**Background**

Growers and spraying contractors with small, wet or terraced fields can't bring a tractor onto them without crushing the crop, and spray by knapsack instead. They need an electric six-rotor spraying drone that one person can take to the field in a pick-up, fill, fly and wash.

**Goals**

- Carry 10 litres (10 kg) of spray liquid, and leave less than 0.5 litre in the tank at 10 degrees nose-down.
- Weigh no more than 15 kg with batteries, so 25 kg at take-off.
- Fly for 7 minutes on one set of batteries.
- Lift at least 1.8 times the take-off weight at full throttle.
- Spray 2 litres a minute over a 3.5 m swath from 1.5 m above the crop, without wetting its own landing gear.
- Stand in a 1.4 m square for transport. One person makes it ready, and changes batteries, without tools.

**Constraints**

- It runs on two packs that customers already own, in series at 44.4 V. Each is 190 x 76 x 65 mm, 16 Ah, 25 C and 1.95 kg.
- Apart from the landing gear, nothing hangs lower than 150 mm above the ground, because of stubble.
- It survives a level landing at three times its weight.
- It works outdoors at 0 to 40 °C, in rain and pesticide mist, and is hosed down daily.
- Volume is 200 a year.
- Cost to make is at most €4,000 with batteries, with tooling spread over the first two years.

# The design

**What six rotors must lift**

At 25 kg each rotor hovers on 25 x 9.81 / 6 = 41 N. My sum of the pieces, leads and hoses comes to about 18.8 kg dry, so I size for 28.8 kg, which is 47 N a rotor.

Motors sit 702 mm from the centre, and so 702 mm apart. Propellers of 610 mm leave 92 mm between discs; 711 mm ones would overlap. Each is driven directly, without a reducer.

| Axis | Needs | Gets |
|---|---|---|
| Rotor, hover | 1.44 N m for 47 N | 26 A at 0.056 N m/A (170 rpm/V) |
| Rotor, gusts and climbing | 1.73 N m | Rated 1.8 N m at 40 °C |
| Rotor, peak | 3 N m for 98 N | 54 A; motor 60 A, controller 80 A |
| Pump | 5 l/min at 4 bar = 33 W, or 0.11 N m at 3,000 rpm | 0.15 N m |

For gusts, and for climbing at 3 m/s, I allow a fifth more torque than in hover. A 6215 motor, rated 1.4 N m, would have nothing left for them, and a motor that burns out can bring the aircraft down. The 6222 has a 22 mm stack instead of 15, which gives 1.4 x 22 / 15 = 2.05 N m in air at 25 °C. With windings at 120 °C, air at 40 °C leaves √(80 / 95) of that, or 1.88 N m, so I buy it on a rating of 1.8. That is only 4 % above an allowance I guessed, so the winding temperature must be measured at full load in 40 °C air before release. The six add 0.6 kg.

The lift pulls the 8 mm shaft upward, and a circlip under the lower of two 698 bearings holds it. Each folding blade turns on a steel bush that stands in the hub, so the bolt's thread carries no shear.

**Where tank and legs hang**

| Choice | Taken | Set aside, and why |
|---|---|---|
| Support of tank and legs | Braces between the arms, 245 mm out | Centre plates: peak lift then bends each arm by 98 N x 594 mm = 58 N m at its root, against 45 N m at the saddle |
| Arm tube | Aluminium, 30 mm | Carbon saves only 0.4 kg on six arms at the same walls, and costs more |
| Fold | Sideways, 110 degrees | Downward: the front arms' spray stalks would swing into the cross tube between the legs |
| Fold lock | Screwed taper collar | Over-centre latch: it grips locally and needs adjusting as plastic creeps |
| Batteries | Between body and tank | On the canopy: 3.9 kg sits some 270 mm higher, with power leads beside the compass |

Four braces join each side arm to its two neighbours. There is none at the front, where it would lie over the filler. Posts under the braces take the legs, and rails between the posts carry the battery tray, from which the tank hangs.

The inner arm has a 1.5 mm wall. Even if the braces carried nothing, 58 N m / 912 mm³ gives 64 MPa. The outer arm has a 1 mm wall and sees 98 N x 225 mm / 639 mm³ = 35 MPa.

A landing at 3 g puts 212 N on each leg. The foot stands 168 mm to the side of its post, which makes 36 N m, or 113 MPa in the 20 x 1.2 tube. Cross tubes are clamped to the legs, because a weld would soften them where they bend.

**A fold that stays tight**

The pivot stands 28 mm beside the arm's axis. Two hinge halves meet on a stepped split, and the collar wedges them together over 30 mm on a 1:15 taper. It must hold 98 N x 332 mm = 33 N m. Its M39 x 3 thread lets go after about four and a half turns. In the locked position 3 mm of travel remain, enough to take up 0.2 mm on diameter. A leaf spring on the collar's ribs stops it from shaking loose, and disc springs pinch the lugs so that a folded arm doesn't swing.

Folding draws out 2 x 28 x sin 55° = 46 mm of lead. Three loose turns inside the inner arm supply it. The spray hose crosses under the pivot's axis and needs no slack.

**Draining the tank and placing the spray**

The floor falls 8 degrees aft to a sump. Liquid goes through pump, flow meter and tees to four nozzles outboard of the motors, on the front and side arms. Four size 015 nozzles give about 2.4 l/min at 3 bar. They spray 90 degree fans and lean in 7 degrees. The side nozzles' inner spray edge is therefore 52 degrees from vertical, and the skids lie at 58.

**Current, and keeping water out**

All six rotors at peak draw 6 x 54 = 324 A; the packs give 16 x 25 = 400 A. The main leads are good for 220 A and the slow fuse is 200 A, so the flight controller cuts the draw to 180 A after 10 s. Either rear plug disconnects every drive.

Leads enter the body through belly glands and run inside the arms, past rubber bungs. Foam closes the seam and the pods. Two belly holes drain the body and give the barometer outside pressure. The compass stands on a 100 mm mast, away from the power leads.

**Pieces for 200 aircraft a year**

Motors, controllers, blades, pump, nozzles and avionics are bought.

| Pieces | Material | Process | What it asks of the shape |
|---|---|---|---|
| Centre plates | 6061 | Laser-cut | Flat, 2 mm |
| Access plate | Phenolic laminate | Routed | Rounded slots |
| Root clamps, saddles | 6063 | Extruded, sawn | One section along the length |
| Arms | 6061 tube | Sawn, drilled | Holes in the neutral plane at the hinge |
| Hinge halves, collar | PA6-GF30 | Injection-moulded; hinge halves then machined | Draft; stock on the rubbing faces |
| Motor pods | A380 | Die-cast | One shape for both halves: 2,400 a year from one die |
| Canopy, lower shell | ASA | Vacuum-formed | Flanks that draw in |
| Braces, posts, rails | 6061 tube | Mitred or notched, welded | Saddles and sockets bored after welding |
| Legs, stalks | 6061 tube | Bent soft, aged | Bends of two to three diameters |
| Battery tray | 5052 | Laser-cut, bent | Inside radius equal to thickness |
| Tank | HDPE | Rotationally moulded | 3 mm wall, large radii, moulded-in inserts |
| Tank necks | HDPE | Turned, spin-welded | Round, with a spigot |
| Outlet cap, stalk sockets, nozzle holders | Acetal | Turned | Round |

The cost aim decides the shells: injection tools for parts this large would be spread over only 400 aircraft. The same holds for a blow-moulded tank.

**Building and opening it**

1. Screw clamps, posts and distribution board to the lower plate. Lay in the arms, then fit the caps and upper plate.
2. Fit the lower shell, then clamp the welded side frames to the arms.
3. Build tank, pump and tray as one unit and bolt it between the rails. Plug in the legs, then bolt on the cross tubes.
4. Fit pods, stalks, leads and hoses, then avionics and canopy. Propellers and batteries go on last.

In service, the packs lift over a low lip and slide out aft. Four screws and a pin screw free a pod's halves, and a loop in the phase leads lets them part far enough to pull the plug. Undoing the pivot, the collar, the leads and any spray hose frees an outer arm.

**Against the brief**

| Target | Verdict |
|---|---|
| 10 litres | To be tested by filling; estimate 11.3 litres to the brim |
| Under 0.5 litre left | To be tested; estimate 0.33 |
| 15 kg dry, 25 kg at take-off | **Missed**: about 18.8 and 28.8 kg |
| 7 minutes | To be tested; 80 % of 710 Wh at an estimated 4.2 kW gives 8.1 |
| Lift 1.8 times weight | Motor ratings give 588 / 283 N = 2.1, for 10 s; the nylon fold is to be load-tested |
| 3.5 m swath, 2 l/min, dry gear | Geometry gives 3.9 m and clears the skids; to be tested in downwash and at working speed, which carries the skids toward the front nozzles' spray |
| 1.4 m square | Met: motors fold to a 450 mm radius; with propellers turned nearly square to it, all lies in a 1.21 m circle |
| No tools | Collars, straps and plugs work by hand; that a hand-tight collar holds 33 N m isn't shown, so the fold's load test must use one |
| 150 mm clear | Met: suction hose about 169, radar 176 |
| 3 g level landing | Legs 113 MPa, against about 240 at yield; posts and braces, softened by their welds, are to be worked out, then drop-tested |
| Customers' packs | Size met: 190 mm long, between lips 204 mm apart, wired in series; the buyer has yet to say which plug they carry, as ours may have to be fitted |
| Rain, mist, washing, 0 to 40 °C | To be tested |
| €4,000 | Not costed; aluminium tube, formed shells and the shared pod die serve it, but pieces, labour and tooling must be priced before release |

Mass is the main weakness. Braces, tall legs and aluminium cause it, and at 25 kg the aircraft may carry only 6.2 litres. To reach 15 kg dry, 3.8 kg must come off frame, legs, pods and leads; carbon arms would give 0.4 kg of it, and the rest has to be worked out piece by piece. Would the buyer pay for that, or rather fly 6.2 litres at a time? The model that follows doesn't have the lighter pieces yet, and its weight holds up its release unless the buyer settles for the smaller load and for 18.8 kg dry. A 3 g landing on one skid doubles the leg stress to 226 MPa, close to yield; a thicker leg wall, and what it weighs, is still to be worked out. Creep in the nylon fold needs a long test under load.

design.py (build123d, millimetres) builds the pieces and their assembly, and ends with product, the parts list, where each made piece names the folder of its shop programs. Its other words: bodies: what moves as one, the first standing still; joins: how the copies of a body hold; joints: a tree, each at 0 in the pose drawn; flexible: thin and springy; stops: copies that meet at the end of a range; cables: drawn only; order: each copy with the way it comes from, and how far; show: about six seconds of the product at work; carries: the load of its use; yearly: how many are made in a year; spec: the ratings, loads, sizes and flows of such a product; drives: what moves each axis; tools: tool points with their payload; balances: it walks, flies, swims or balances. Part 1 of 3:

FILE: design.py
"""Six-rotor crop-spraying drone with folding arms and a 10 litre tank. The nose points to -y."""
from functools import cache
from math import asin, atan2, cos, degrees, hypot, pi, radians, sin, tan

from build123d import *
from build123d.topology import topo_explore_connected_faces


# ---------------------------------------------------------------- layout
ARM_Z = 580  # plane of the arms over the floor; other heights count from this plane
MOTOR_R = 702
ARMS = (300, 0, 60, 120, 180, 240)  # bearings of arms 1 to 6; the odd ones turn anticlockwise
PROP_ANGLES = (66, 102, 100, 149, 39, 138)
SPRAY_ARMS = (0, 1, 4, 5)  # the front and side arms carry nozzles
SPLIT = 0.5  # each half of a tube clamp stops so far short of the tube's axis
DRAFT = 0.6  # degrees, on small mouldings

# ISO metric fasteners, by thread diameter
CLEAR = {3: 3.4, 4: 4.5, 5: 5.5, 6: 6.6}
PITCH = {3: 0.5, 4: 0.7, 5: 0.8, 6: 1}
CAP_HEAD = {3: 5.5, 4: 7, 5: 8.5, 6: 10}
BUTTON_HEAD = {3: (5.7, 1.65), 4: (7.6, 2.2), 5: (9.5, 2.75), 6: (10.5, 3.3)}
LOCK_NUT = {3: (5.5, 2.4, 4), 4: (7, 3.2, 5), 5: (8, 4.7, 6.2), 6: (10, 5.2, 7)}
STANDOFF_AF, STANDOFF_STUD, STANDOFF_TAP = 5.5, 6, 8
INSERT = {4: (7, 11, 9), 6: (10, 14, 12)}  # blind moulded-in inserts: across flats, length, thread depth
GLAND = {16: (19, 23, 7, 10, 22, 5), 25: (30, 30, 9, 17, 32, 6)}  # M16 and M25 x 1.5: spanner, height, thread, bore, nut's spanner and height

# ---------------------------------------------------------------- centre body
PLATE_T, PLATE_Z = 2, 20  # thickness, and the inner faces over and under the arms
PLATE_QUARTER = [(113, 30), (88, 100), (50, 165)]
PLATE_CORNER = 10
DECK_Z = PLATE_Z + PLATE_T
ACCESS_D, ACCESS_GAP = 132, 0.5
ACCESS_SLOT, ACCESS_SLOT_X = (44, 14), 36
LOWER_WINDOW, UPPER_WINDOW, WINDOW_Y = (100, 28), (62, 28), 129  # lightening windows
LEAD_HOLE, LEAD_Y, POWER_WAY = 30, 92, 60  # ways through the plates for the thin leads and for the main leads
POWER_GLANDS, GLAND_PLAY = [(16, -2), (-16, -2)], 0.2  # one for each main lead
GLAND_LEADS, GLAND_LEAD_R = {"meter": (5, 0), "radar": (3, 60), "status": (2, 120), "sensor": (3, 180), "pump": (3.5, 240), "lamp": (3, 300)}, 5.5  # diameter, bearing
STACKS = [(76, 44), (0, 152), (-76, 44), (-76, -44), (0, -152), (76, -44)]  # spacer posts
ROOT_R, ROOT_L, ROOT_W = 88, 40, 47  # root clamps: middle, length, width
ROOT_WALL, ROOT_COLUMN = 2.5, 7
ROOT_SCREWS = [(x, y) for x in (-16, 16) for y in (-20, 20)]
STOP_POST_Y = 12  # beside the leads
BOARD_AF, BOARD_T, BOARD_LIFT = 88, 3.2, 15  # hexagonal distribution board
BOARD_Z = BOARD_LIFT - PLATE_Z
BOARD_HOLE, BOARD_HOLES = 3.2, [(x, y) for x in (-38, 38) for y in (-22, 22)]
MAIN_PADS, MODULE_PADS, PUMP_PAD = [(13, -2), (-13, -2)], [(2.3, 43), (-2.3, 43)], (0, 11)  # where leads are soldered in, plus first
SIGNAL_HEADER, FLIGHT_HEADER = (26, 15), (0, -17)  # beside each arm's socket; to the flight controller
XT60, XT60_R, XT60_PINS = (26, 15.5, 8.2), 31, [(29, -3.6), (29, 3.6)]  # mated socket and plug, where it begins, its pins
MAIN_PAD_HOLE, XT60_PIN_HOLE = 7.5, 2.7  # the first takes 25 mm2 of fine strands

# shells
SHELL_QUARTER = [(130, 0), (135, 55), (142, 112), (129, 152), (93, 186), (50, 215), (0, 221)]
SHELL_WALL, FLAT_WALL = 2, 1.8  # as formed, on the flanks and on the flats
SEAM, SEAM_STRIP = 2.1, 3  # a foam strip is squeezed between the rims
BREATHER_D, BREATHERS = 5, [(0, -125), (0, 125)]  # in the belly: they give the barometer the outside pressure and let water out
SHELL_POST, CANOPY_POST = 25, 30
SHELL_H, CANOPY_H = DECK_Z + SHELL_POST + FLAT_WALL, DECK_Z + CANOPY_POST + FLAT_WALL
CANOPY_SEAT = CANOPY_H + 0.05  # screw heads and the mast bear on the sheet where it is thickest
SHELL_TUCK, CANOPY_TUCK = 28, 44  # how far the flanks curve in
FLANK_FROM, FLANK_TO = 8, 80  # the part of an ellipse that a flank follows, degrees
CROWN = [(50, 72, 148), (62, 61, 131), (72, 48, 109), (79, 34, 83), (83, 20, 54)]  # height, half width, half length
SEAL_D, SEAL_BORE, SEAL_L, SEAL_LIP_D, SEAL_LIP = 35, 29, 18, 39, 2  # stretched over the arm
SEAL_RS = (213, 132, 213, 213, 132, 213)  # where each arm leaves the shell
CAMERA_AT, CAMERA_DIP, CAMERA_D = (0, -213, -33), 26, 14
BEZEL = [(-27, -13), (27, -13), (9, 15), (-9, 15)]
BEZEL_PROUD, BEZEL_DEPTH, BEZEL_GLUE = 4, 14, (0, -0.1, -0.3)  # room for the glue, most where the formed sheet is thickest

# ---------------------------------------------------------------- arms
TUBE_D, INNER_WALL, OUTER_WALL = 30, 1.5, 1
TUBE_START = 62
BUNG_X, BUNG_L, BUNG_SQUEEZE = 72, 5, 0.6  # keeps out the water that gets in at the fold
ARM_LEADS = [(4, 3.6, 0), (4, -3.6, 0), (2, 0, 6)]  # plus, minus and throttle: diameter, and place in the tube
FOLD_R, PIVOT_Y, FOLD_ANGLE = 370, 28, 110  # a few degrees further the pod would meet the next arm
HINGE_D, HINGE_ROOT_D, HINGE_SWELL, HINGE_BORE, GLUE_GAP = 35, 39, -7, 32, 0.15
THROAT_D, THROAT_L = 26, 1  # a flared ring keeps the leads off each tube's end
FIXED_END, FIXED_SEAT = -40, -4  # along the arm from the pivot
SWING_END, SWING_SEAT, SWING_NOSE_D = 107, 54, 35
TONGUE_L, TONGUE_RAKE = 49, 1
CONE_FROM, CONE_D1, CONE_TAPER, CONE_GRIP = 17, 39.3, 1 / 15, 0.06  # the taper that the collar wedges
COLLAR_AT, COLLAR_TRAVEL = 19, 31.5  # locked, it covers 30 mm of the tongue; 3 mm of thread are left to take up scatter, creep and wear
CONE_D0, COLLAR_MOUTH = (CONE_D1 + (TONGUE_L - x) * CONE_TAPER for x in (CONE_FROM, COLLAR_AT))
LOCK_D, LOCK_PITCH, LOCK_THREAD = 39, 3, (51, 67)  # M39 x 3: the collar is free after four and a half turns
LUG_R, LUG_T, SWING_LUG_T, LUG_Z, LUG_FOOT, LUG_ROOT = 8, 4.5, 4.5, 12, 4, 16
LUG_PLAY, LUG_STOCK, LUG_FLOOR, LUG_LEAD_IN = 0.1, 0.4, 19.8, (2, 0.5)  # the faces that rub are milled down to this floor
STOP_X, STOP_REACH, STOP_T = 11.5, 8, 3.5  # the web on which a folded arm stops
LUG_WEB = (3.5, 7, 34)  # between the swinging lugs, it bears the fork's pinch: from, to, top
PIVOT_HOLE, SHOULDER_D, PIVOT_L, PIVOT_THREAD, PIVOT_THREAD_L = 6.1, 6, 35, 5, 9.5  # ISO 7379, 6 x 35
# two DIN 2093 springs, 1 mm high when free, pinch the fork with 660 N: 2 N m of drag keep an arm folded on a 35 degree tilt
PIVOT_SPRING, PIVOT_SHIM, PIVOT_WASHER = (12.5, 6.2, 0.7, 0.77), (12, 6.1, 1), (15, 5.3, 1)  # outside, bore, thickness, and fitted height
RIVET_HOLE, FIXED_RIVETS, SWING_RIVET = 3.1, (-33, -20), 102  # in the tubes' neutral plane
COLLAR_L, COLLAR_D, COLLAR_DRAFT, COLLAR_THREAD = 48, 47, 1, 35
COLLAR_RIBS, COLLAR_RIB_D, COLLAR_RIB_R = 12, 3.4, 22.6
# a leaf spring lies across two of the collar's ribs with 9 N, so that the collar can't shake loose
CATCH_W, CATCH_T, CATCH_BEND_R, CATCH_PRESS, CATCH_FREE = 14, 0.6, 3, 0.2, 5
CATCH_SEAT, CATCH_SEAT_W, CATCH_FROM, CATCH_KNEE, CATCH_TO = 18.5, 8, -39, -13, 27
CATCH_RAMP, CATCH_TIP, CATCH_TIP_L = 20, 30, 10  # degrees; the tip rides up onto the ribs
INNER_L = FOLD_R + FIXED_SEAT - TUBE_START

# motor pods
POD_D, POD_H, POD_WALL, POD_SIDE = 72, 19, 2.5, 2
POD_SPLIT, POD_GASKET_T = 0.35, 1  # foam between the halves is squeezed by 30 %
POD_NECK_D, POD_NECK_L, POD_SEAT, POD_WAY = 35, 97, 38, 26
POD_FLANGE_W, POD_FLANGE_T = 51, 5
POD_NOSE_D, POD_NOSE_L = 32, 40
POD_SCREWS = [(x, y) for x in (-88, -58) for y in (-21.5, 21.5)]
POD_BOSS_D, POD_BOSS_H = 8, 3.5  # the stalk's screws go into four bosses, and the controller lies on them
POD_PIN_X, DRAIN_X = -73, 26  # a screw keys the pod to its tube; a hole lets water out
PHASE_HOLE, PHASE_X = 11, -24
LENS_D, LENS_X, LENS_BEAD, LENS_H, LENS_WALL = 24, 36, 1.5, 10, 1.5
LENS_BLEND, LENS_GATE_FLAT = 1.5, 12.4  # inside radius under the dome; a flat on the bead sinks the gate's vestige
ESC, ESC_X = (44, 36, 12), -5
ESC_Z = POD_WALL + POD_BOSS_H - POD_H
PHASE_PLUG, PHASE_PLUG_AT, PHASE_PITCH = (24, 20, 8), (-8, -12), 6  # a mated MR60 on the controller
OUTER_L = MOTOR_R - POD_SEAT - FOLD_R - SWING_SEAT

# 6222 outrunner, inside
BELL_D, MOTOR_H, MOTOR_BASE_D = 69, 39, 64
STATOR_D, STATOR_BORE, STATOR_STACK, STATOR_Z = 62, 40, 22, 8
SHAFT_D, BEARING_D, BEARING_W, BEARING_ZS = 8, 19, 6, (3, 25)  # two 698 bearings
MOTOR_PCD, HUB_PCD = 32, 23
MOTOR_SCREWS = [(MOTOR_PCD / 2 * cos(radians(a)), MOTOR_PCD / 2 * sin(radians(a))) for a in (45, 135, 225, 315)]
HUB_SCREWS = [(HUB_PCD / 2 * cos(radians(a)), HUB_PCD / 2 * sin(radians(a))) for a in (60, 120, 240, 300)]

# propellers
PROP_D, BLADE_X = 610, 24
BLADE_PIVOTS = [(BLADE_X, 0), (-BLADE_X, 0)]
BOLT_THREAD, BOLT_L = 5, 22
BUSH_D, BUSH_BORE, BUSH_L, BUSH_PLAY = 8, 5.2, 12, 0.04  # the bolt clamps strap and bush to the hub; the blade turns on the bush
HUB_T, HUB_D, HUB_W, HUB_BLEND = 11.5, 32, 18, 6
STRAP_T, STRAP_W, STRAP_HOLE = 2, 14, 5.1
WASHER_D, WASHER_T, BLADE_HOLE, BLADE_EYE_D, BLADE_ROOT_T = 16, 0.5, 8.1, 20, 7
BLADE_SPRING = (16, 8.2, 0.4, 0.6)  # DIN 2093, 0.9 mm high when free: 140 N on the PTFE washers give 130 N mm of drag
BLADE_Z = HUB_T + WASHER_T + BLADE_ROOT_T / 2
SHIM_Z = HUB_T + 2 * WASHER_T + BLADE_ROOT_T
STRAP_Z = SHIM_Z + WASHER_T + BLADE_SPRING[3]
BUSH_SEAT = STRAP_Z - BUSH_L  # the bush stands in the hub, so that the thread carries no shear
BLADE_SHANK = [(19, 8, 16, 6, 0), (34, 11, 30, 6, 10), (49, 14, 47, 5.5, 16), (64, 15, 53, 5, 18)]  # station from the pivot, leading edge, chord, thickness, pitch
BLADE_WING = [BLADE_SHANK[-1], (118, 15, 48, 4, 14), (172, 12, 38, 3, 11), (226, 9, 27, 2, 8), (PROP_D / 2 - BLADE_X, 3, 13, 1, 6)]
FOIL = [(1, 0.06), (0.65, 0.38), (0.3, 0.55), (0.08, 0.35), (0, 0), (0.08, -0.28), (0.3, -0.42), (0.65, -0.28), (1, -0.06)]  # in chords and thicknesses
_reach = (HUB_SCREWS[0][0] - BLADE_X, HUB_SCREWS[0][1])
BLADE_FOLD = round(degrees(atan2(_reach[1], _reach[0]) - asin((HUB_W + CAP_HEAD[3]) / 2 / hypot(*_reach))), 1)

# ---------------------------------------------------------------- side frames and legs
NODE_R, BRACE_D, BRACE_WALL, BRACE_Z = 245, 18, 1.2, -12  # the braces are four sides of a hexagon
SADDLE_W, SADDLE_H, SADDLE_L, SADDLE_WALL, SADDLE_FLANGE = 54, 24, 28, 2, 7.5
SADDLE_SCREW_Y, SADDLE_CAP_L, SADDLE_CAP_WALL, SADDLE_CAP_EAR = 21.5, 28, 2.5, 4.5
SADDLE_STOCK = 0.5  # the seats are bored once the side frame is welded
SADDLE_R = NODE_R - SADDLE_W / 2 * tan(radians(30))
BRACE_L = NODE_R - SADDLE_W / cos(radians(30))
POST_ALONG, POST_D, POST_WALL, POST_L, POST_BOLT = 165, 24, 2, 136, 96
POST_BORE, POST_BORE_L, POST_LEAD_IN = 20.5, 60, 0.75  # bored after welding
POST_X, POST_Y = NODE_R - POST_ALONG * cos(radians(60)), POST_ALONG * sin(radians(60))
RAIL_Z, RAIL_BOLTS = -132, (-70, 70)
SLEEVE_D, SLEEVE_HOLE = 7.5, 7.6  # welded sleeves keep screws from crushing rails and cross tubes
VENT_D, VENT_X = 3, 100  # lets the air out of welded tubes
LEG_D, LEG_WALL, LEG_BEND_R, LEG_LEAD_IN = 20, 1.2, 60, 0.6
FOOT_D, FOOT_ON_LEG, FOOT_ON_SKID = 42, 26, 50
LEG_TOP_Z, KNEE_Z, SKID_X, SKID_Y, SKID_Z = -92, -168, 304, 326, FOOT_D / 2 - ARM_Z
LEG_PATH = [Vector(POST_X, -POST_Y, LEG_TOP_Z), Vector(POST_X, -POST_Y, KNEE_Z), Vector(SKID_X, -SKID_Y, SKID_Z),
            Vector(SKID_X, SKID_Y, SKID_Z), Vector(POST_X, POST_Y, KNEE_Z), Vector(POST_X, POST_Y, LEG_TOP_Z)]
LEG_WAY = (LEG_PATH[2] - LEG_PATH[1]).normalized()
FOOT_ANGLE = LEG_WAY.get_angle(Vector(0, 1, 0))
CROSS_D, CROSS_WALL, CROSS_Z = 14, 1.2, -342
CROSS_END = LEG_PATH[1] + LEG_WAY * ((CROSS_Z - KNEE_Z) / LEG_WAY.Z)
# the cross tubes' flattened ends are bolted into band clamps, so that no weld softens a leg where it is bent most
CROSS_FLAT, CROSS_EYE = 18, 7  # length of a flat, and its hole from the end
BAND_W, BAND_T, BAND_BEND_R, BAND_BOLT, BAND_EAR, BAND_GRIP = 16, 0.8, 1.6, 21, 28, 0.2

# ---------------------------------------------------------------- tank, tray and what they carry
TANK_WALL, TANK_TOP, TANK_FLOOR, SUMP_FLOOR = 3, -190, -318, -333
TANK_PARTING = TANK_TOP - 20  # the tank is widest here
TANK_LUMPS = [  # edge radius, then rows of the flat-sided core: height at the rear, degrees of rise to the front, half width, front, rear, corner
    (20, [(TANK_PARTING, 0, 142, -170, 165, 56), (-280, 5, 122, -158, 160, 46), (TANK_FLOOR + 20, 8, 90, -108, 132, 12)]),  # body; its floor falls to the outlet
    (12, [(TANK_PARTING, 0, 170, -104, 96, 38), (-228, 0, 168, -100, 92, 38)]),  # ears
    (12, [(-284, 0, 58, -30, 160, 8), (SUMP_FLOOR + 12, 0, 52, -6, 156, 8)]),  # sump
    (12, [(-203, 0, 66, -199, -140, 26), (TANK_PARTING, 0, 67, -200, -140, 26), (-236, 0, 62, -194, -140, 24)]),  # gussets at the neck's root
    (28, [(-187, 0, 30.5, -255, -194, 14), (TANK_PARTING, 0, 31, -256, -170, 14), (-238, 0, 27, -170, -130, 3)])]  # neck
FILLER_Y, FILLER_D, FILLER_PITCH, FILLER_SEAT, FILLER_L, FILLER_HOLE = -225, 96, 4, -156, 18, 78
FILLER_TOP, FILLER_EDGE = FILLER_SEAT + FILLER_L, 6
BEAD_R, BEAD_DEPTH = 30, 6  # beads stiffen the tank's top, and the battery straps run through them
SPIGOT_WALL, SPIGOT_PLAY, NECK_EDGE = 2, 0.2, 1.5  # both necks are spin-welded into holes of the tank
LID_D, LID_H, LID_T = 116, 22, 3
LEDGE_D, LEDGE_DEPTH, STRAINER_RIM = 84, 2.2, 1.5  # the strainer hangs under the sealing face
OUTLET_Y, OUTLET_D, OUTLET_PITCH, OUTLET_L, OUTLET_HOLE = 138, 32, 2, 15, 16
OUTLET_CAP_D, OUTLET_CAP_H, OUTLET_CAP_FLOOR = 40, 22, 8
GASKET_T, GASKET_SQUEEZE, LID_GASKET_T, LID_SQUEEZE = 4, 0.7, 3, 0.5
RELIEF_D, RELIEF_W = 32.6, 2 * OUTLET_PITCH
PORT_D, PORT_PITCH = 9.728, 0.907  # G1/8
PUSH_IN_D, PUSH_IN_DEPTH = 15, 18.5  # body of an 8 mm push-in port, and how far the tube goes in
ELBOW_HEX, ELBOW_STUD, ELBOW_BORE, ELBOW_MOUTH = (13, 5), 6, 5.6, (-23.5, 0, -15)
OUTLET_CAP_Z = SUMP_FLOOR - OUTLET_L - GASKET_T - OUTLET_CAP_FLOOR + GASKET_SQUEEZE
TANK_SCREWS = [(x, y) for x in (-134, 134) for y in (-72, 92)]  # close to the tank's and the tray's walls
TANK_HOLE, TANK_WASHER = 8, (18, 6.4, 1.6)  # wide holes in the tray take up the scatter of the tank's shrinkage, under ISO 7093 washers
PUMP_Y, PUMP_FOOT, PUMP_D, PUMP_AXIS = 36, (98, 60, 3), 40, -24
PUMP_SCREWS = [(x, y) for x in (-43, 43) for y in (-25, 25)]
METER_AT, METER_D, METER_H, METER_PORT, METER_SCREWS = (72, -46), 26, 22, 34, [(0, -18), (0, 18)]
METER_Z, METER_PAD_D, METER_PAD_EDGE = -300, 66, 8  # a level pad on the sloping floor
TRAY_T, TRAY_BEND_R, TRAY_CORNER, TRAY_FRONT, TRAY_REAR, TRAY_TOP = 2, 2, 8, -88, 108, RAIL_Z + 10
LIP_L, LIP_H, LIP_OUT, LIP_CORNER = 288, 14, 6, 4  # lips stiffen the floor and keep the packs in
TRAY_EDGE = 0.3  # hands reach in for the packs, so every cut edge is broken
TRAY_X, TRAY_Z = POST_X - BRACE_D / 2, TANK_TOP
PACK, PACK_X, PACK_Y = (76, 190, 65), 38.5, 10  # six-cell 16 Ah packs
PAD, PAD_YS = (148, 24, 2), (-70, 90)  # the packs lie on two rubber pads
PACK_Z = TRAY_Z + TRAY_T + PAD[2]
BELT_W, BELT_T, BELT_YS = 20, 2, (-35, 55)
TRAY_WINDOWS = [(x, PACK_Y, 50, 128) for x in (-116, -36, 36, 116)]  # x, y, width, length; fingers reach the straps through them
WALL_WINDOWS, WINDOW_CORNER = [(-63, 28, 28, 32), (64, 28, 64, 32)], 10  # y, height, length, depth
POWER_Z = -166  # height of plugs, fuse, current sensor and the link between them
MAIN_PLUG, MAIN_PLUG_X, MAIN_PLUG_FLANGE, MAIN_PLUG_SCREWS, POLE_PITCH = (36, 72, 20), 114, (56, 7), (-24, 24), 18  # one for each pack, facing aft
TAB_W, TAB_H, PLUG_PLAY = 60, 40, 1  # the rear lip rises in two tabs that carry them
MAIN_FUSE, SENSOR, HOLDER_Y, HOLDER_SCREWS = (28, 66, 28), (28, 40, 28), -10, (-15, 15)  # on the tray's left and right wall
RADAR, RADAR_DROP, RADAR_RISE, RADAR_SHEET = (100, 44, 22), 40, 50, 4
LAMP, LAMP_DROP, LAMP_RISE, LAMP_SHEET, LAMP_Y = (100, 26, 21), 14, 8, 3, -7
BRACKET_W, BRACKET_FOOT, BRACKET_CORNER, BRACKET_SCREWS = 16, (60, 20), 4, [(-22, -10), (22, -10)]

# ---------------------------------------------------------------- spray stalks
SOCKET_D, SOCKET_L, SOCKET_EDGE, SOCKET_BORE, SOCKET_DEPTH, SOCKET_BOLT = 24, 92, 1.5, 16.25, 80, 10
SOCKET_FLANGE_D, SOCKET_FLANGE_T, SOCKET_BLEND = 42, 4, 0.8  # screwed on from outside
SOCKET_SCREWS, SOCKET_WASHER = [(x, y) for x in (-11.7, 11.7) for y in (-11.7, 11.7)], (7, 3.2, 0.5)
STALK_D, STALK_WALL, STALK_BEND_R, STALK_TOP, STALK_Z, STALK_X = 16, 1.2, 32, -70, -172, 90
STALK_INSET, STALK_DROOP = 10, 7  # inboard of the motor; degrees by which the nozzle leans in
SOCKET_HOLES = [(x - STALK_INSET, y) for x, y in SOCKET_SCREWS]
NOZZLE_X, NOZZLE_L, NOZZLE_INLET = 78, 96, (-38, 0, -20)
HOLDER_D, HOLDER_H, HOLDER_EDGE, HOLDER_DEPTH = 44, 22, 2, 35
MAIN_HOSE, BRANCH_HOSE, TIE_R, INNER_TIE_R, TEE_R = 8, 6, 482, 322, 292
HOSE_DROP, FOLD_HOSE_DROP = 28, 32  # under the arm's axis: clear of the collar, and of the pivot screw's tip
TEE_D, TEE_ARM, TEE_STOP = 12, 20, 4
LOOM_Z, LOOM_D, LAMP_LEAD_D = -92, 9.5, 3.6  # leads are tied to the right posts, clear of the packs' way out
LAMP_TIE_X, LAMP_TIE_TAIL = 68, 16

# avionics: size, and place on the deck
FLIGHT_PAD_T = 3
FLIGHT, GNSS = (46, 72, 18), (54, 14)
MAST_Y, MAST_H, MAST_D, MAST_BORE = 170, 100, 8, 6  # on the canopy's tail, the compass is 180 mm from the nearest power lead
MAST_FOOT, MAST_HEAD, MAST_STUD, MAST_NUT = (22, 8), (30, 4), (10, 1, 8), (14, 3)  # the hollow stud is M10 x 1
POWER, POWER_AT = (26, 36, 13), (-30, 134)
HUB_BOX, HUB_BOX_AT = (26, 36, 11), (30, 134)
RECEIVER, RECEIVER_AT = (18, 30, 9), (46, -128)
STATUS, STATUS_Y = (24, 8), 172

UP = (Align.CENTER, Align.CENTER, Align.MIN)
DOWN = (Align.CENTER, Align.CENTER, Align.MAX)


# ================================================================ features that many pieces use
def slope(angle):
    return tan(radians(angle))


def outline(points, plane=Plane.XY, radius=0):
    """A closed sketch through the points, with rounded corners if a radius is given."""
    with BuildSketch(plane) as sketch:
        Polygon(*points, align=None)
        if radius:
            fillet(sketch.vertices(), radius)
    return sketch.sketch


def all_round(quarter):
    """The points of a quarter, mirrored about both axes, anticlockwise."""
    half = quarter + [(-x, y) for x, y in quarter[::-1] if x]
    return half + [(x, -y) for x, y in half[::-1] if y]


def rod(d, start, end, mode=Mode.ADD):
    """A cylinder between two points of the part that is being built."""
    way = Vector(end) - Vector(start)
    with Locations(Plane(origin=start, z_dir=way)):
        Cylinder(d / 2, way.length, align=UP, mode=mode)


def bore(d, start, end):
    rod(d, start, end, Mode.SUBTRACT)


def holes(d, places, z0=-100, z1=100):
    for x, y in places:
        bore(d, (x, y, z0), (x, y, z1))


def blind_hole(d, start, way, depth):
    """A drilled hole that ends in the drill's 118 degree point."""
    plane = Plane(origin=start, z_dir=way)
    section = outline([(0, -5), (d / 2, -5), (d / 2, depth), (0, depth + d / 2 * slope(31))], Plane.XZ)
    revolve(plane * section, Axis(start, way), mode=Mode.SUBTRACT)


def tube(d, wall, start, end):
    rod(d, start, end)
    bore(d - 2 * wall, start, end)


def bent_tube(d, wall, points, radius):
    with BuildPart() as part:
        with BuildLine() as path:
            FilletPolyline(*points, radius=radius)
        with BuildSketch(Plane.XY.shift_origin((points[0].X, points[0].Y, 0)).offset(points[0].Z)):
            Circle(d / 2)
            Circle(d / 2 - wall, mode=Mode.SUBTRACT)
        sweep(path=path.wire())
    return part.part


def on_arms(places, radius=0):
    """Points given beside an arm, repeated for all six."""
    return [tuple(Vector(radius + x, y).rotate(Axis.Z, a))[:2] for a in ARMS for x, y in places]


CLAMP_AT, STOP_AT = [(ROOT_R + x, y) for x, y in ROOT_SCREWS], (TUBE_START - STANDOFF_AF / 2, STOP_POST_Y)
CLAMP_HOLES, RETAINER_HOLES, STOP_HOLES = on_arms(CLAMP_AT), on_arms([(ROOT_R, 0)]), on_arms([STOP_AT])


# ================================================================ centre body
def make_lower_plate():
    with BuildPart() as plate:
        extrude(outline(all_round(PLATE_QUARTER), radius=PLATE_CORNER), PLATE_T)
        with BuildSketch(), Locations((0, WINDOW_Y), (0, -WINDOW_Y)):
            SlotOverall(*LOWER_WINDOW)
        extrude(amount=PLATE_T, mode=Mode.SUBTRACT)
        holes(POWER_WAY, [(0, 0)])
        holes(LEAD_HOLE, [(0, LEAD_Y), (0, -LEAD_Y)])
        holes(CLEAR[3], CLAMP_HOLES + STOP_HOLES + STACKS + BOARD_HOLES)
    return plate.part


def make_upper_plate():
    with BuildPart() as plate:
        extrude(outline(all_round(PLATE_QUARTER), radius=PLATE_CORNER), PLATE_T)
        holes(ACCESS_D + 2 * ACCESS_GAP, [(0, 0)])
        with BuildSketch(), Locations((0, -WINDOW_Y)):
            SlotOverall(*UPPER_WINDOW)
        extrude(amount=PLATE_T, mode=Mode.SUBTRACT)
        holes(LEAD_HOLE, [(0, LEAD_Y), (0, -LEAD_Y)])
        holes(CLEAR[3], CLAMP_HOLES + RETAINER_HOLES + STACKS)
    return plate.part


def make_access_plate():
    with BuildPart() as plate:
        with BuildSketch():
            Circle(ACCESS_D / 2)
            with Locations((ACCESS_SLOT_X, 0), (-ACCESS_SLOT_X, 0)):
                SlotOverall(*ACCESS_SLOT, rotation=90, mode=Mode.SUBTRACT)
        extrude(amount=PLATE_T)
        holes(CLEAR[3], STOP_HOLES)
    return plate.part


def root_section():
    """The extrusion of both root clamp halves: a half ring, two screw columns and a crown rib."""
    with BuildSketch() as section:
        Circle(TUBE_D / 2 + ROOT_WALL)
        with GridLocations((ROOT_W - ROOT_COLUMN) / 2, 0, 3, 1):
            Rectangle(ROOT_COLUMN, 2 * PLATE_Z)
        Circle(TUBE_D / 2, mode=Mode.SUBTRACT)
        split(bisect_by=Plane.XZ.offset(-SPLIT), keep=Keep.BOTTOM)
        fillet(section.vertices(), 0.6)
    return section.sketch


def make_root_clamp():
    with BuildPart() as clamp:
        extrude(Plane.YZ * root_section(), ROOT_L / 2, both=True)
        holes(3, ROOT_SCREWS)
    return clamp.part


def make_root_cap():
    with BuildPart() as cap:
        extrude(Plane.YZ * root_section(), ROOT_L / 2, both=True)
        holes(CLEAR[3], ROOT_SCREWS)
        holes(3, [(0, 0)])  # retaining screw
    return cap.part


def make_distribution_board():
    with BuildPart() as board:
        with BuildSketch():
            RegularPolygon(BOARD_AF / 2, 6, major_radius=False, rotation=30)
        extrude(amount=BOARD_T)
        holes(BOARD_HOLE, BOARD_HOLES)
        holes(MAIN_PAD_HOLE, MAIN_PADS)
        holes(XT60_PIN_HOLE, on_arms(XT60_PINS))
    return board.part


def shell_plan(inset, z=0):
    """The body's waisted outline, drawn in by so much."""
    plan = Edge.make_spline([Vector(p) for p in all_round(SHELL_QUARTER)], periodic=True)
    with BuildSketch(Plane.XY.offset(z)) as sketch:
        with BuildLine():
            Spline(*[plan @ (k / 36) + (plan % (k / 36)).rotate(Axis.Z, 90) * inset for k in range(36)], periodic=True)
        make_face()
    return sketch.sketch


@cache
def shell_body(height, tuck, wall=0):
    """One half of the waisted body, from the seam up; with a wall, the room inside it."""
    first, last = radians(FLANK_FROM), radians(FLANK_TO)
    rise = (height - wall * FLAT_WALL / SHELL_WALL) / (sin(last) - sin(first))
    start = first - (0.06 if wall else 0)
    turns = [start + (last - start) * k / 6 for k in range(7)]
    with BuildPart() as body:
        loft([shell_plan(wall + (tuck - wall) * (cos(first) - cos(turn)), rise * (sin(turn) - sin(first))) for turn in turns])
    return body.part


@cache
def canopy_body(wall=0):
    with BuildPart() as body:
        for k, (z, half_width, half_length) in enumerate(CROWN):
            with BuildSketch(Plane.XY.offset(z - wall * (1 - 0.035 * k))):  # the sheet thins toward the crown
                lean = wall * 0.4 * (1 - k / len(CROWN))
                Ellipse(half_length - lean, half_width - lean, rotation=90)
        loft()
        add(shell_body(CANOPY_H, CANOPY_TUCK, wall))
    return body.part


def arm_notches():
    for angle, radius in zip(ARMS, SEAL_RS):
        way = Vector(1, 0).rotate(Axis.Z, angle)
        bore(SEAL_D, way * (radius - 2 * SEAL_L), way * (radius + SEAL_L))


def trim_rim():
    Box(2 * FOLD_R, 2 * FOLD_R, SEAM, mode=Mode.SUBTRACT)
    arm_notches()


def make_seam_strip(bearing):
    """The length of foam from the arm at this bearing to the next."""
    with BuildPart() as strip:
        extrude(shell_plan(0), SEAM_STRIP / 2, both=True)
        extrude(shell_plan(SEAM_STRIP), SEAM_STRIP, both=True, mode=Mode.SUBTRACT)
        sector = [Vector(0, 0)] + [Vector(FOLD_R, 0).rotate(Axis.Z, bearing + turn) for turn in (0, 60)]
        extrude(outline(sector), SEAM_STRIP, both=True, mode=Mode.INTERSECT)
        arm_notches()
    return strip.part


def make_canopy():
    with BuildPart() as canopy:
        add(canopy_body())
        add(canopy_body(SHELL_WALL), mode=Mode.SUBTRACT)
        trim_rim()
        holes(CLEAR[3], STACKS)
        holes(MAST_STUD[0] + GLAND_PLAY, [(0, MAST_Y)])
    return canopy.part


CAMERA = Plane(origin=CAMERA_AT, x_dir=(1, 0, 0), z_dir=(0, -cos(radians(CAMERA_DIP)), -sin(radians(CAMERA_DIP))))


def make_lower_shell():
    with BuildPart() as shell:
        add(shell_body(SHELL_H, SHELL_TUCK), rotation=(0, 180, 0))
        add(shell_body(SHELL_H, SHELL_TUCK, SHELL_WALL), rotation=(0, 180, 0), mode=Mode.SUBTRACT)
        trim_rim()
        holes(CLEAR[3], STACKS)
        holes(16 + GLAND_PLAY, POWER_GLANDS)
        holes(25 + GLAND_PLAY, [(0, LEAD_Y)])
        holes(BREATHER_D, BREATHERS)
        bore(CAMERA_D + 1, CAMERA.offset(-10).origin, CAMERA.offset(10).origin)
    return shell.part


def make_camera_bezel():
    with BuildPart() as bezel:
        extrude(outline(BEZEL, Plane.XY.offset(BEZEL_PROUD), 4), -BEZEL_DEPTH)
        fillet(bezel.edges().group_by(Axis.Z)[-1], 1.5)
        add(CAMERA.location.inverse() * Pos(BEZEL_GLUE) * Rot(0, 180, 0) * shell_body(SHELL_H, SHELL_TUCK), mode=Mode.SUBTRACT)
        holes(CAMERA_D + 0.2, [(0, 0)])
    return bezel.part


def make_arm_seal():
    r, lip, inner = SEAL_D / 2, SEAL_LIP_D / 2, SEAL_BORE / 2
    with BuildPart() as seal:
        revolve(outline([(inner, -SEAL_L), (r - 1, -SEAL_L), (r, 1 - SEAL_L), (r, 0), (lip, 0), (lip - 1, SEAL_LIP),
                         (inner + 0.5, SEAL_LIP), (inner, SEAL_LIP - 0.5)], Plane.XZ), Axis.Z)
    return seal.part


# ================================================================ arms
def make_inner_arm():
    with BuildPart() as arm:
        tube(TUBE_D, INNER_WALL, (0, 0, 0), (INNER_L, 0, 0))
        holes(CLEAR[3], [(ROOT_R - TUBE_START, 0)], z0=0)  # takes the retaining screw's tip
        for x in FIXED_RIVETS:
            bore(RIVET_HOLE, (FOLD_R + x - TUBE_START, -TUBE_D, 0), (FOLD_R + x - TUBE_START, 0, 0))
    return arm.part


def make_arm_bung():
    with BuildPart() as bung:
        Cylinder((TUBE_D + BUNG_SQUEEZE) / 2 - INNER_WALL, BUNG_L, align=UP)
        for d, y, z in ARM_LEADS:
            holes(d, [(-z, y)])
    return bung.part


def make_outer_arm():
    with BuildPart() as arm:
        tube(TUBE_D, OUTER_WALL, (0, 0, 0), (OUTER_L, 0, 0))
        bore(RIVET_HOLE, (SWING_RIVET - SWING_SEAT, -TUBE_D, 0), (SWING_RIVET - SWING_SEAT, TUBE_D, 0))
        holes(CLEAR[3], [(OUTER_L + POD_SEAT + POD_PIN_X, 0)], z1=0)
    return arm.part


def swing_side():
    """All that lies outboard of the hinge's stepped split."""
    step = -TONGUE_L * slope(TONGUE_RAKE)
    with BuildPart() as side:
        extrude(outline([(0, 0), (TONGUE_L, step), (TONGUE_L, -80), (160, -80), (160, 80), (0, 80)]), 80, both=True)
    return side.part


def hinge_lugs(plan, z, thick):
    """Two drafted lugs round the pivot, with their inner faces z over and under the arm's axis."""
    foot, tip = (PIVOT_Y - LUG_FOOT) * slope(DRAFT), -2 * LUG_R * slope(DRAFT)
    top = PIVOT_Y + 2 * LUG_R
    with BuildPart() as lugs:
        with BuildSketch():
            add(outline(plan))
            with Locations((0, PIVOT_Y)):
                Circle(LUG_R)
        extrude(amount=HINGE_D / 2)
        extrude(outline([(LUG_FOOT, z - foot), (top, z - tip), (top, z + thick + tip), (LUG_FOOT, z + thick + foot)], Plane.YZ),
                2 * HINGE_D, both=True, mode=Mode.INTERSECT)
        mirror(about=Plane.XY)
    return lugs.part


def lug_web(start, end, top, half_width):
    """A drafted web across two lugs."""
    foot, tip = (PIVOT_Y - LUG_FOOT) * slope(DRAFT), (top - PIVOT_Y) * slope(DRAFT)
    extrude(outline([(start - foot, LUG_FOOT), (end + foot, LUG_FOOT), (end - tip, top), (start + tip, top)]), half_width, both=True)


def hinge_bore(mouth, seat, end):
    """The tube's socket from its mouth to its seat, the throat, and the cable way from there to the end."""
    socket, throat, way, on = TUBE_D / 2 + GLUE_GAP, THROAT_D / 2, HINGE_BORE / 2, 1 if end > seat else -1
    revolve(outline([(mouth, 0), (mouth, socket + abs(mouth - seat) * slope(DRAFT)), (seat, socket), (seat, throat), (seat + on * THROAT_L, throat),
                     (seat + on * (THROAT_L + way - throat), way), (end, way + abs(end - seat) * slope(DRAFT)), (end, 0)], Plane.XZ), Axis.X, mode=Mode.SUBTRACT)


HINGE_CONE = [(0, HINGE_ROOT_D / 2), (CONE_FROM, CONE_D0 / 2), (TONGUE_L, CONE_D1 / 2)]
LUG_TOP = PIVOT_Y + STOP_REACH + 1


def fixed_hinge_moulding():
    back = -STOP_X - STOP_T
    with BuildPart() as half:
        revolve(outline([(FIXED_END, 0), (FIXED_END, HINGE_D / 2), (HINGE_SWELL, HINGE_D / 2), *HINGE_CONE, (TONGUE_L, 0)]), Axis.X)
        add(swing_side(), mode=Mode.SUBTRACT)
        add(hinge_lugs([(0, LUG_FOOT), (0, PIVOT_Y + LUG_R), (1 - STOP_X, LUG_TOP), (back - 1, LUG_TOP), (FIXED_END + 6, LUG_FOOT)], LUG_Z - LUG_STOCK, LUG_T + LUG_STOCK))
        lug_web(back, -STOP_X, LUG_TOP, LUG_Z + 1)  # the folded arm stops on it
        with BuildSketch(Plane.XZ.offset(CATCH_SEAT)), Locations(((CATCH_FROM + CATCH_KNEE) / 2, 0)):
            Rectangle(CATCH_KNEE - CATCH_FROM, CATCH_SEAT_W)
        extrude(amount=TUBE_D / 2 - CATCH_SEAT, taper=-5)  # seat of the catch
        hinge_bore(FIXED_END, FIXED_SEAT, TONGUE_L)
    return half.part


def fork_gap():
    """What the mill takes from between the fixed lugs, seen along y, with a lead-in at its mouth."""
    flare, mouth = LUG_R - LUG_LEAD_IN[0], 2 * LUG_R
    side = [(0.5 - STOP_X, LUG_Z), (flare, LUG_Z), (mouth, LUG_Z + (mouth - flare) * LUG_LEAD_IN[1] / LUG_LEAD_IN[0])]
    with BuildSketch() as gap:
        Polygon(*[(x, -z) for x, z in side], *side[::-1], align=None)
        fillet(gap.vertices().group_by(Axis.X)[0], 3.2)
    return gap.sketch


def make_fixed_hinge():
    with BuildPart() as half:
        add(fixed_hinge_moulding())
        extrude(Plane.XZ.offset(-LUG_FLOOR) * fork_gap(), -PIVOT_Y, mode=Mode.SUBTRACT)
        holes(PIVOT_HOLE, [(0, PIVOT_Y)])
        for x in FIXED_RIVETS:
            bore(RIVET_HOLE, (x, -HINGE_D, 0), (x, 0, 0))
    return half.part


SWING_LUG_Z = LUG_Z - LUG_PLAY / 2


def swing_hinge_moulding():
    heel = Vector(0, PIVOT_Y) + Vector(-STOP_X, 0).rotate(Axis.Z, -FOLD_ANGLE)
    toe = heel + Vector(0, STOP_REACH).rotate(Axis.Z, -FOLD_ANGLE)
    root, crown = [(0, LUG_FOOT), (LUG_ROOT, LUG_FOOT), (LUG_ROOT - 0.5, PIVOT_Y - 2)], (0, PIVOT_Y + LUG_R)
    with BuildPart() as half:
        revolve(outline([(0, 0), *HINGE_CONE, (LOCK_THREAD[0], LOCK_D / 2), (LOCK_THREAD[1], LOCK_D / 2),
                         (LOCK_THREAD[1] + (LOCK_D - SWING_NOSE_D) / 2, SWING_NOSE_D / 2), (SWING_END, SWING_NOSE_D / 2), (SWING_END, 0)]), Axis.X)
        add(swing_side(), mode=Mode.INTERSECT)
        add(hinge_lugs(root + [crown], SWING_LUG_Z - SWING_LUG_T, SWING_LUG_T + LUG_STOCK))
        add(hinge_lugs(root + [(toe.X, toe.Y), (heel.X, heel.Y), crown], SWING_LUG_Z - SWING_LUG_T, SWING_LUG_T - 2 * LUG_STOCK))  # the stops clear the fork's corners
        lug_web(*LUG_WEB, SWING_LUG_Z - 1)
        hinge_bore(SWING_END, SWING_SEAT, 0)
    return half.part


def make_swing_hinge():
    with BuildPart() as half:
        add(swing_hinge_moulding())
        with Locations(*[(0, LUG_FLOOR, side * (SWING_LUG_Z + LUG_STOCK)) for side in (-1, 1)]):  # milled faces
            Box(2 * CONE_FROM, PIVOT_Y, 2 * LUG_STOCK, align=(Align.CENTER, Align.MIN, Align.CENTER), mode=Mode.SUBTRACT)
        holes(PIVOT_HOLE, [(0, PIVOT_Y)])
        bore(RIVET_HOLE, (SWING_RIVET, -HINGE_D, 0), (SWING_RIVET, HINGE_D, 0))
    return half.part


def make_lock_collar():
    r, taper = COLLAR_D / 2, COLLAR_L * slope(COLLAR_DRAFT)
    with BuildPart() as collar:
        Cone(r, r - taper, COLLAR_L, align=UP)
        with PolarLocations(COLLAR_RIB_R, COLLAR_RIBS, 180 / COLLAR_RIBS):  # grip ribs
            Cone(COLLAR_RIB_D / 2, COLLAR_RIB_D / 2 - taper, COLLAR_L, align=UP)
        revolve(outline([(0, 0), ((COLLAR_MOUTH - CONE_GRIP) / 2, 0), ((CONE_D1 - CONE_GRIP) / 2, TONGUE_L - COLLAR_AT), (LOCK_D / 2, COLLAR_THREAD),
                         (LOCK_D / 2, COLLAR_L), (0, COLLAR_L)], Plane.XZ), Axis.Z, mode=Mode.SUBTRACT)
    return collar.part


CATCH_RISE = COLLAR_RIB_R * cos(pi / COLLAR_RIBS) + COLLAR_RIB_D / 2 - CATCH_PRESS - CATCH_SEAT
CATCH_PATH = [Vector(x, z + CATCH_T / 2) for x, z in ((CATCH_FROM, 0), (CATCH_KNEE, 0), (CATCH_KNEE + CATCH_RISE / slope(CATCH_RAMP), CATCH_RISE), (CATCH_TO, CATCH_RISE))]
CATCH_PATH += [CATCH_PATH[-1] + Vector(CATCH_TIP_L, 0).rotate(Axis.Z, CATCH_TIP)]


def make_collar_catch():
    with BuildPart() as catch:
        with BuildSketch(Plane.XZ):
            with BuildLine():
                FilletPolyline(*CATCH_PATH, radius=CATCH_BEND_R + CATCH_T / 2)
            trace(line_width=CATCH_T)
        extrude(amount=CATCH_W / 2, both=True)
        holes(RIVET_HOLE, [(x, 0) for x in FIXED_RIVETS])
    return catch.part


# ================================================================ motor pods
def pod_flange():
    r, w = POD_D / 2, POD_FLANGE_W / 2
    return outline([(3 - POD_NECK_L, -w), (-r - 14, -w), (-8, 2 - r), (-8, r - 2), (-r - 14, w), (3 - POD_NECK_L, w)], radius=4)


@cache
def pod_outside():
    r, neck, nose = POD_D / 2, POD_NECK_D / 2, POD_NOSE_D / 2
    with BuildPart() as pod:
        Cone(r, r - POD_H * slope(1.5), POD_H, align=UP, rotation=(0, 0, 90))
        fillet(pod.edges().group_by(Axis.Z)[-1], 3)
        revolve(outline([(-POD_NECK_L, 0), (-POD_NECK_L, TUBE_D / 2 - 1), (2 - POD_NECK_L, neck), (0, neck), (0, nose),
                         (POD_NOSE_L - 2, nose), (POD_NOSE_L, LENS_D / 2 - 1), (POD_NOSE_L, 0)]), Axis.X)
        extrude(pod_flange(), POD_SPLIT + POD_FLANGE_T, taper=2.5)
        split(bisect_by=Plane.XY.offset(POD_SPLIT))
    return pod.part


@cache
def pod_room():
    r, high, lens = POD_D / 2 - POD_SIDE, POD_H - POD_WALL, LENS_D / 2
    groove = lens + LENS_BEAD + 0.2
    with BuildPart() as room:
        Cone(r, r - high * slope(2.5), high, align=UP, rotation=(0, 0, 90))
        fillet(room.edges().group_by(Axis.Z)[-1], 1.5)
        with BuildSketch(Plane.XY.offset(high)):
            with Locations(*SOCKET_HOLES):
                Circle(POD_BOSS_D / 2)
        extrude(amount=-POD_BOSS_H, taper=5, mode=Mode.SUBTRACT)
        revolve(outline([(-POD_NECK_L, 0), (-POD_NECK_L, TUBE_D / 2), (-POD_SEAT, TUBE_D / 2), (0.5 - POD_SEAT, POD_WAY / 2), (0, POD_WAY / 2), (0, lens),
                         (LENS_X - LENS_BEAD, lens), (LENS_X - 0.7, groove), (LENS_X + 0.7, groove), (LENS_X + LENS_BEAD, lens),
                         (POD_NOSE_L, lens), (POD_NOSE_L, 0)]), Axis.X)
    return room.part


def pod_casting():
    """One die casting serves as both halves of a pod."""
    with BuildPart() as casting:
        add(pod_outside())
        add(pod_room(), mode=Mode.SUBTRACT)
    return casting.part


def make_motor_mount():
    with BuildPart() as mount:
        add(pod_casting())
        holes(CLEAR[3], POD_SCREWS)
        holes(CLEAR[4], MOTOR_SCREWS)
        holes(PHASE_HOLE, [(PHASE_X, 0)])
    return mount.part


def make_pod_base():
    with BuildPart() as base:
        add(pod_casting())
        holes(3, POD_SCREWS + SOCKET_HOLES + [(POD_PIN_X, 0)])
        holes(CLEAR[3], [(DRAIN_X, 0)])
    return base.part


def make_pod_gasket():
    """It covers the joint face on one side, from the tube to the lens."""
    with BuildPart() as gasket:
        with BuildSketch():
            add(pod_flange())
            Circle(POD_D / 2)
            Rectangle(LENS_X - LENS_BEAD, POD_NOSE_D, align=(Align.MIN, Align.CENTER))
            Circle(POD_D / 2 - POD_SIDE, mode=Mode.SUBTRACT)
            Polygon((-POD_NECK_L, -POD_D), (POD_NOSE_L, -POD_D), (POD_NOSE_L, LENS_D / 2), (0, LENS_D / 2), (0, POD_WAY / 2), (-POD_SEAT, POD_WAY / 2),
                    (-POD_SEAT, TUBE_D / 2), (-POD_NECK_L, TUBE_D / 2), align=None, mode=Mode.SUBTRACT)
        extrude(amount=POD_GASKET_T)
        holes(CLEAR[3], POD_SCREWS)
    return gasket.part


def make_lens():
    r, inner = LENS_D / 2, LENS_D / 2 - LENS_WALL
    skirt = POD_NOSE_L - LENS_X
    with BuildPart() as lens:
        with BuildSketch(Plane.XZ) as section:
            with BuildLine():
                Polyline((inner - 0.2, skirt), (inner, -LENS_BEAD), (r, -LENS_BEAD), (r + LENS_BEAD, 0), (r, LENS_BEAD), (r - 0.1, skirt + 0.5))
                TangentArc((0, LENS_H), (r - 0.1, skirt + 0.5), tangent=(1, 0))
                TangentArc((0, LENS_H - LENS_WALL), (inner - 0.2, skirt), tangent=(1, 0))
                Line((0, LENS_H), (0, LENS_H - LENS_WALL))
            make_face()
            fillet(section.vertices().sort_by_distance((inner, skirt))[0], LENS_BLEND)
            fillet(section.vertices().sort_by_distance((r, skirt))[0], LENS_BLEND + LENS_WALL)
        revolve(axis=Axis.Z)
        split(bisect_by=Plane.YZ.offset(LENS_GATE_FLAT), keep=Keep.BOTTOM)
    return lens.part


def make_motor_carrier():
    top = BEARING_ZS[1] + BEARING_W
    with BuildPart() as carrier:
        Cylinder(MOTOR_BASE_D / 2, 4, align=UP)
        with PolarLocations(-PHASE_X, 4):  # air and lead windows
            Box(10, 16, 10, mode=Mode.SUBTRACT)
        Cylinder(STATOR_BORE / 2, top, align=UP)
        holes(BEARING_D - 2, [(0, 0)])
        holes(BEARING_D, [(0, 0)], 0, BEARING_ZS[0] + BEARING_W)
        holes(BEARING_D, [(0, 0)], BEARING_ZS[1], top)
        holes(4, MOTOR_SCREWS, 0, 9)
    return carrier.part


def make_motor_stator():
    with BuildPart() as stator:
        with Locations((0, 0, STATOR_Z + STATOR_STACK / 2)):
            Cylinder(STATOR_D / 2, STATOR_STACK)
            Cylinder(STATOR_D / 2 - 1.5, STATOR_STACK + 5)  # the coils stand out over and under the teeth
            with PolarLocations(STATOR_D / 2 - 3, 24):
                Box(9, 1.2, MOTOR_H, mode=Mode.SUBTRACT)
        holes(STATOR_BORE, [(0, 0)])
    return stator.part

def make_motor_bell():
    r, gap, shaft, seat = BELL_D / 2, STATOR_D / 2 + 0.3, SHAFT_D / 2 - 0.02, BEARING_ZS[1] + BEARING_W
    clip, roof = BEARING_ZS[0] - 0.05, MOTOR_H - 5
    with BuildPart() as bell:
        revolve(outline([(0, 1), (shaft, 1), (shaft, clip - 0.8), (3.8, clip - 0.8), (3.8, clip), (shaft, clip), (shaft, seat), (5.5, seat),
                         (5.5, seat + 0.6), (15, seat + 0.6), (17, roof), (gap, roof), (gap, 5), (r, 5), (r, roof), (r - 3, roof + 2.5), (HUB_D / 2, roof + 3),
                         (HUB_D / 2, MOTOR_H), (shaft, MOTOR_H), (shaft, MOTOR_H + 3.5), (shaft - 0.5, MOTOR_H + 4), (0, MOTOR_H + 4)], Plane.XZ), Axis.Z)
        with Locations((0, 0, 5)), PolarLocations(gap, 28):  # gaps between the magnets
            Box(3.6, 1.2, STATOR_STACK + 4, align=UP, mode=Mode.SUBTRACT)
        holes(3, HUB_SCREWS, seat, MOTOR_H)
    return bell.part


def make_propeller_hub():
    with BuildPart() as hub:
        with BuildSketch() as plan:
            SlotCenterToCenter(2 * BLADE_X, HUB_W)
            Circle(HUB_D / 2)
            fillet(plan.vertices().filter_by(lambda v: 1 < abs(v.X) < HUB_D / 2), HUB_BLEND)
        extrude(amount=HUB_T)
        holes(SHAFT_D, [(0, 0)])  # reamed for the motor's pilot
        holes(CLEAR[3], HUB_SCREWS)
        holes(BOLT_THREAD, BLADE_PIVOTS)
        holes(BUSH_D, BLADE_PIVOTS, z0=BUSH_SEAT)
    return hub.part


def make_hub_strap():
    with BuildPart() as strap:
        with BuildSketch():
            SlotCenterToCenter(2 * BLADE_X + 2, STRAP_W)
        extrude(amount=STRAP_T)
        holes(STRAP_HOLE, BLADE_PIVOTS)
    return strap.part


def make_blade_bush():
    return make_ring(BUSH_D - BUSH_PLAY, BUSH_BORE, BUSH_L)


def make_blade(hand):
    """A folding blade about its pivot; hand is 1 for anticlockwise and -1 for clockwise."""
    with BuildPart() as blade:
        for rows in (BLADE_SHANK, BLADE_WING):
            for station, lead, chord, thick, pitch in rows:
                points = [Vector(hand * (lead - u * chord), v * thick).rotate(Axis.Z, hand * pitch) for u, v in FOIL]
                with BuildSketch(Plane.YZ.offset(station)):
                    with BuildLine():
                        add(Edge.make_spline(points, parameters=[0, 3.5, 7, 9.5, 11, 12.5, 15, 18.5, 22]))
                        Line(points[-1], points[0])
                    make_face()
            loft()
        with BuildSketch():
            Circle(BLADE_EYE_D / 2)
            Rectangle(BLADE_SHANK[0][0] + 2, HUB_W, align=(Align.MIN, Align.CENTER))
        extrude(amount=BLADE_ROOT_T / 2, both=True)
        holes(BLADE_HOLE, [(0, 0)])
    return blade.part


# ================================================================ side frames and legs
def saddle_section():
    """A hollow extrusion: the arm lies in it, and the braces are welded to its flat sides."""
    with BuildSketch() as void:
        with Locations((0, -SADDLE_FLANGE)):
            Rectangle(SADDLE_W - 2 * SADDLE_WALL, SADDLE_H - SADDLE_FLANGE - SADDLE_WALL, align=(Align.CENTER, Align.MAX))
        Circle(TUBE_D / 2 + SADDLE_WALL, mode=Mode.SUBTRACT)
        fillet(void.vertices(), 1)
    with BuildSketch() as section:
        with Locations((0, -SPLIT)):
            Rectangle(SADDLE_W, SADDLE_H - SPLIT, align=(Align.CENTER, Align.MAX))
        Circle(TUBE_D / 2 - SADDLE_STOCK, mode=Mode.SUBTRACT)
        fillet(section.vertices(), 1)
        add(void.sketch, mode=Mode.SUBTRACT)
    return section.sketch


def saddle_cap_section():
    with BuildSketch() as section:
        Circle(TUBE_D / 2 + SADDLE_CAP_WALL)
        Rectangle(SADDLE_W, 2 * SADDLE_CAP_EAR)
        Circle(TUBE_D / 2, mode=Mode.SUBTRACT)
        split(bisect_by=Plane.XZ.offset(-SPLIT), keep=Keep.BOTTOM)
        fillet(section.vertices(), 1)
    return section.sketch


SADDLE_SCREWS = [(0, -SADDLE_SCREW_Y), (0, SADDLE_SCREW_Y)]


def make_saddle():
    with BuildPart() as saddle:
        extrude(Plane.YZ * saddle_section(), SADDLE_L / 2, both=True)
        bore(TUBE_D, (-SADDLE_L, 0, 0), (SADDLE_L, 0, 0))
        holes(4, SADDLE_SCREWS, z0=-SADDLE_FLANGE - 2)
    return saddle.part


def make_saddle_cap():
    with BuildPart() as cap:
        extrude(Plane.YZ * saddle_cap_section(), SADDLE_CAP_L / 2, both=True)
        holes(CLEAR[4], SADDLE_SCREWS)
    return cap.part


def make_brace():
    reach = BRACE_D * slope(30)
    with BuildPart() as brace:
        tube(BRACE_D, BRACE_WALL, (-BRACE_L, 0, 0), (BRACE_L, 0, 0))
        mitres = [(-BRACE_L / 2 + reach, -BRACE_D), (BRACE_L / 2 - reach, -BRACE_D), (BRACE_L / 2 + reach, BRACE_D), (-BRACE_L / 2 - reach, BRACE_D)]
        extrude(outline(mitres), BRACE_D, both=True, mode=Mode.INTERSECT)
        holes(VENT_D, [(0, 0)], z1=0)
    return brace.part


def make_post():
    with BuildPart() as post:
        tube(POST_D, POST_WALL, (0, 0, 0), (0, 0, -POST_L))
        bore(BRACE_D, (0, -POST_D, 0), (0, POST_D, 0))  # notched for the brace
        blind_hole(POST_BORE, (0, 0, -POST_L), (0, 0, 1), POST_BORE_L)
        chamfer(post.edges().group_by(Axis.Z)[0].sort_by(SortBy.RADIUS)[0], POST_LEAD_IN)
        bore(CLEAR[4], (-POST_D, 0, -POST_BOLT), (POST_D, 0, -POST_BOLT))
    return post.part


RAIL_L = 2 * POST_Y - 17  # the notches' horns are cut back to a land


def make_rail():
    with BuildPart() as rail:
        tube(BRACE_D, BRACE_WALL, (-RAIL_L / 2, 0, 0), (RAIL_L / 2, 0, 0))
        holes(POST_D, [(-POST_Y, 0), (POST_Y, 0)])  # notched for the posts
        for x in RAIL_BOLTS:
            bore(SLEEVE_HOLE, (x, -BRACE_D, 0), (x, BRACE_D, 0))
        holes(VENT_D, [(VENT_X, 0)], z1=0)
    return rail.part


def make_rail_sleeve():
    return make_ring(SLEEVE_D, CLEAR[4], BRACE_D)


def make_cross_sleeve():
    return make_ring(SLEEVE_D, CLEAR[4], CROSS_D)


LEG_BOLTS = [(Vector(POST_X, side * POST_Y, BRACE_Z - POST_BOLT), Vector(1, 0).rotate(Axis.Z, side * 30)) for side in (-1, 1)]


def make_leg_frame():
    with BuildPart() as frame:
        add(bent_tube(LEG_D, LEG_WALL, LEG_PATH, LEG_BEND_R))
        chamfer([end.outer_wire().edge() for end in frame.faces().filter_by(Plane.XY)], LEG_LEAD_IN)
        for at, way in LEG_BOLTS:
            bore(CLEAR[4], at - way * LEG_D, at + way * LEG_D)
    return frame.part


CROSS_SPLAY, CROSS_RAKE = degrees(asin(LEG_WAY.X)), degrees(atan2(-LEG_WAY.Y, -LEG_WAY.Z))
CROSS_EYE_X = CROSS_END.X - BAND_BOLT / cos(radians(CROSS_SPLAY))
CROSS_L = 2 * (CROSS_EYE_X + CROSS_EYE)
CROSS_BOLT = Vector(0, 1, 0).rotate(Axis.X, CROSS_RAKE)


def make_cross_tube():
    flat, width = CROSS_L / 2 - CROSS_FLAT, pi * (CROSS_D - CROSS_WALL) / 2 + CROSS_WALL
    full = flat - 1.2 * CROSS_D
    with BuildPart() as cross:
        tube(CROSS_D, CROSS_WALL, (0, 0, 0), (full, 0, 0))
        with BuildSketch(Plane.YZ.offset(full)):
            Circle(CROSS_D / 2)
        with BuildSketch(Plane.YZ.offset(flat)) as pressed:
            SlotOverall(width, 2 * CROSS_WALL, rotation=90)
        loft()
        extrude(pressed.sketch, CROSS_FLAT)
        bore(CLEAR[4], (CROSS_EYE_X, -CROSS_D, 0), (CROSS_EYE_X, CROSS_D, 0))
        mirror(about=Plane.YZ)
        bore(SLEEVE_HOLE, -CROSS_BOLT * CROSS_D, CROSS_BOLT * CROSS_D)
        holes(VENT_D, [(VENT_X, 0)], z1=0)
    return cross.part


BAND_R = (LEG_D - BAND_GRIP) / 2


def make_leg_clamp():
    """A band that is sprung over the leg; it is a little short, so the screw through its ears and the cross tube draws it tight."""
    with BuildPart() as clamp:
        for grow, corner, mode in ((BAND_T, BAND_BEND_R, Mode.ADD), (0, BAND_BEND_R + BAND_T, Mode.SUBTRACT)):
            with BuildSketch() as keyhole:
                Circle(BAND_R + grow)
                Rectangle(BAND_EAR, 2 * (CROSS_WALL + grow), align=(Align.MIN, Align.CENTER))
                fillet(keyhole.vertices().filter_by(lambda v: 0 < v.X < BAND_BOLT), corner)
            extrude(amount=BAND_W / 2, both=True, mode=mode)
        bore(CLEAR[4], (BAND_BOLT, -LEG_D, 0), (BAND_BOLT, LEG_D, 0))
    return clamp.part
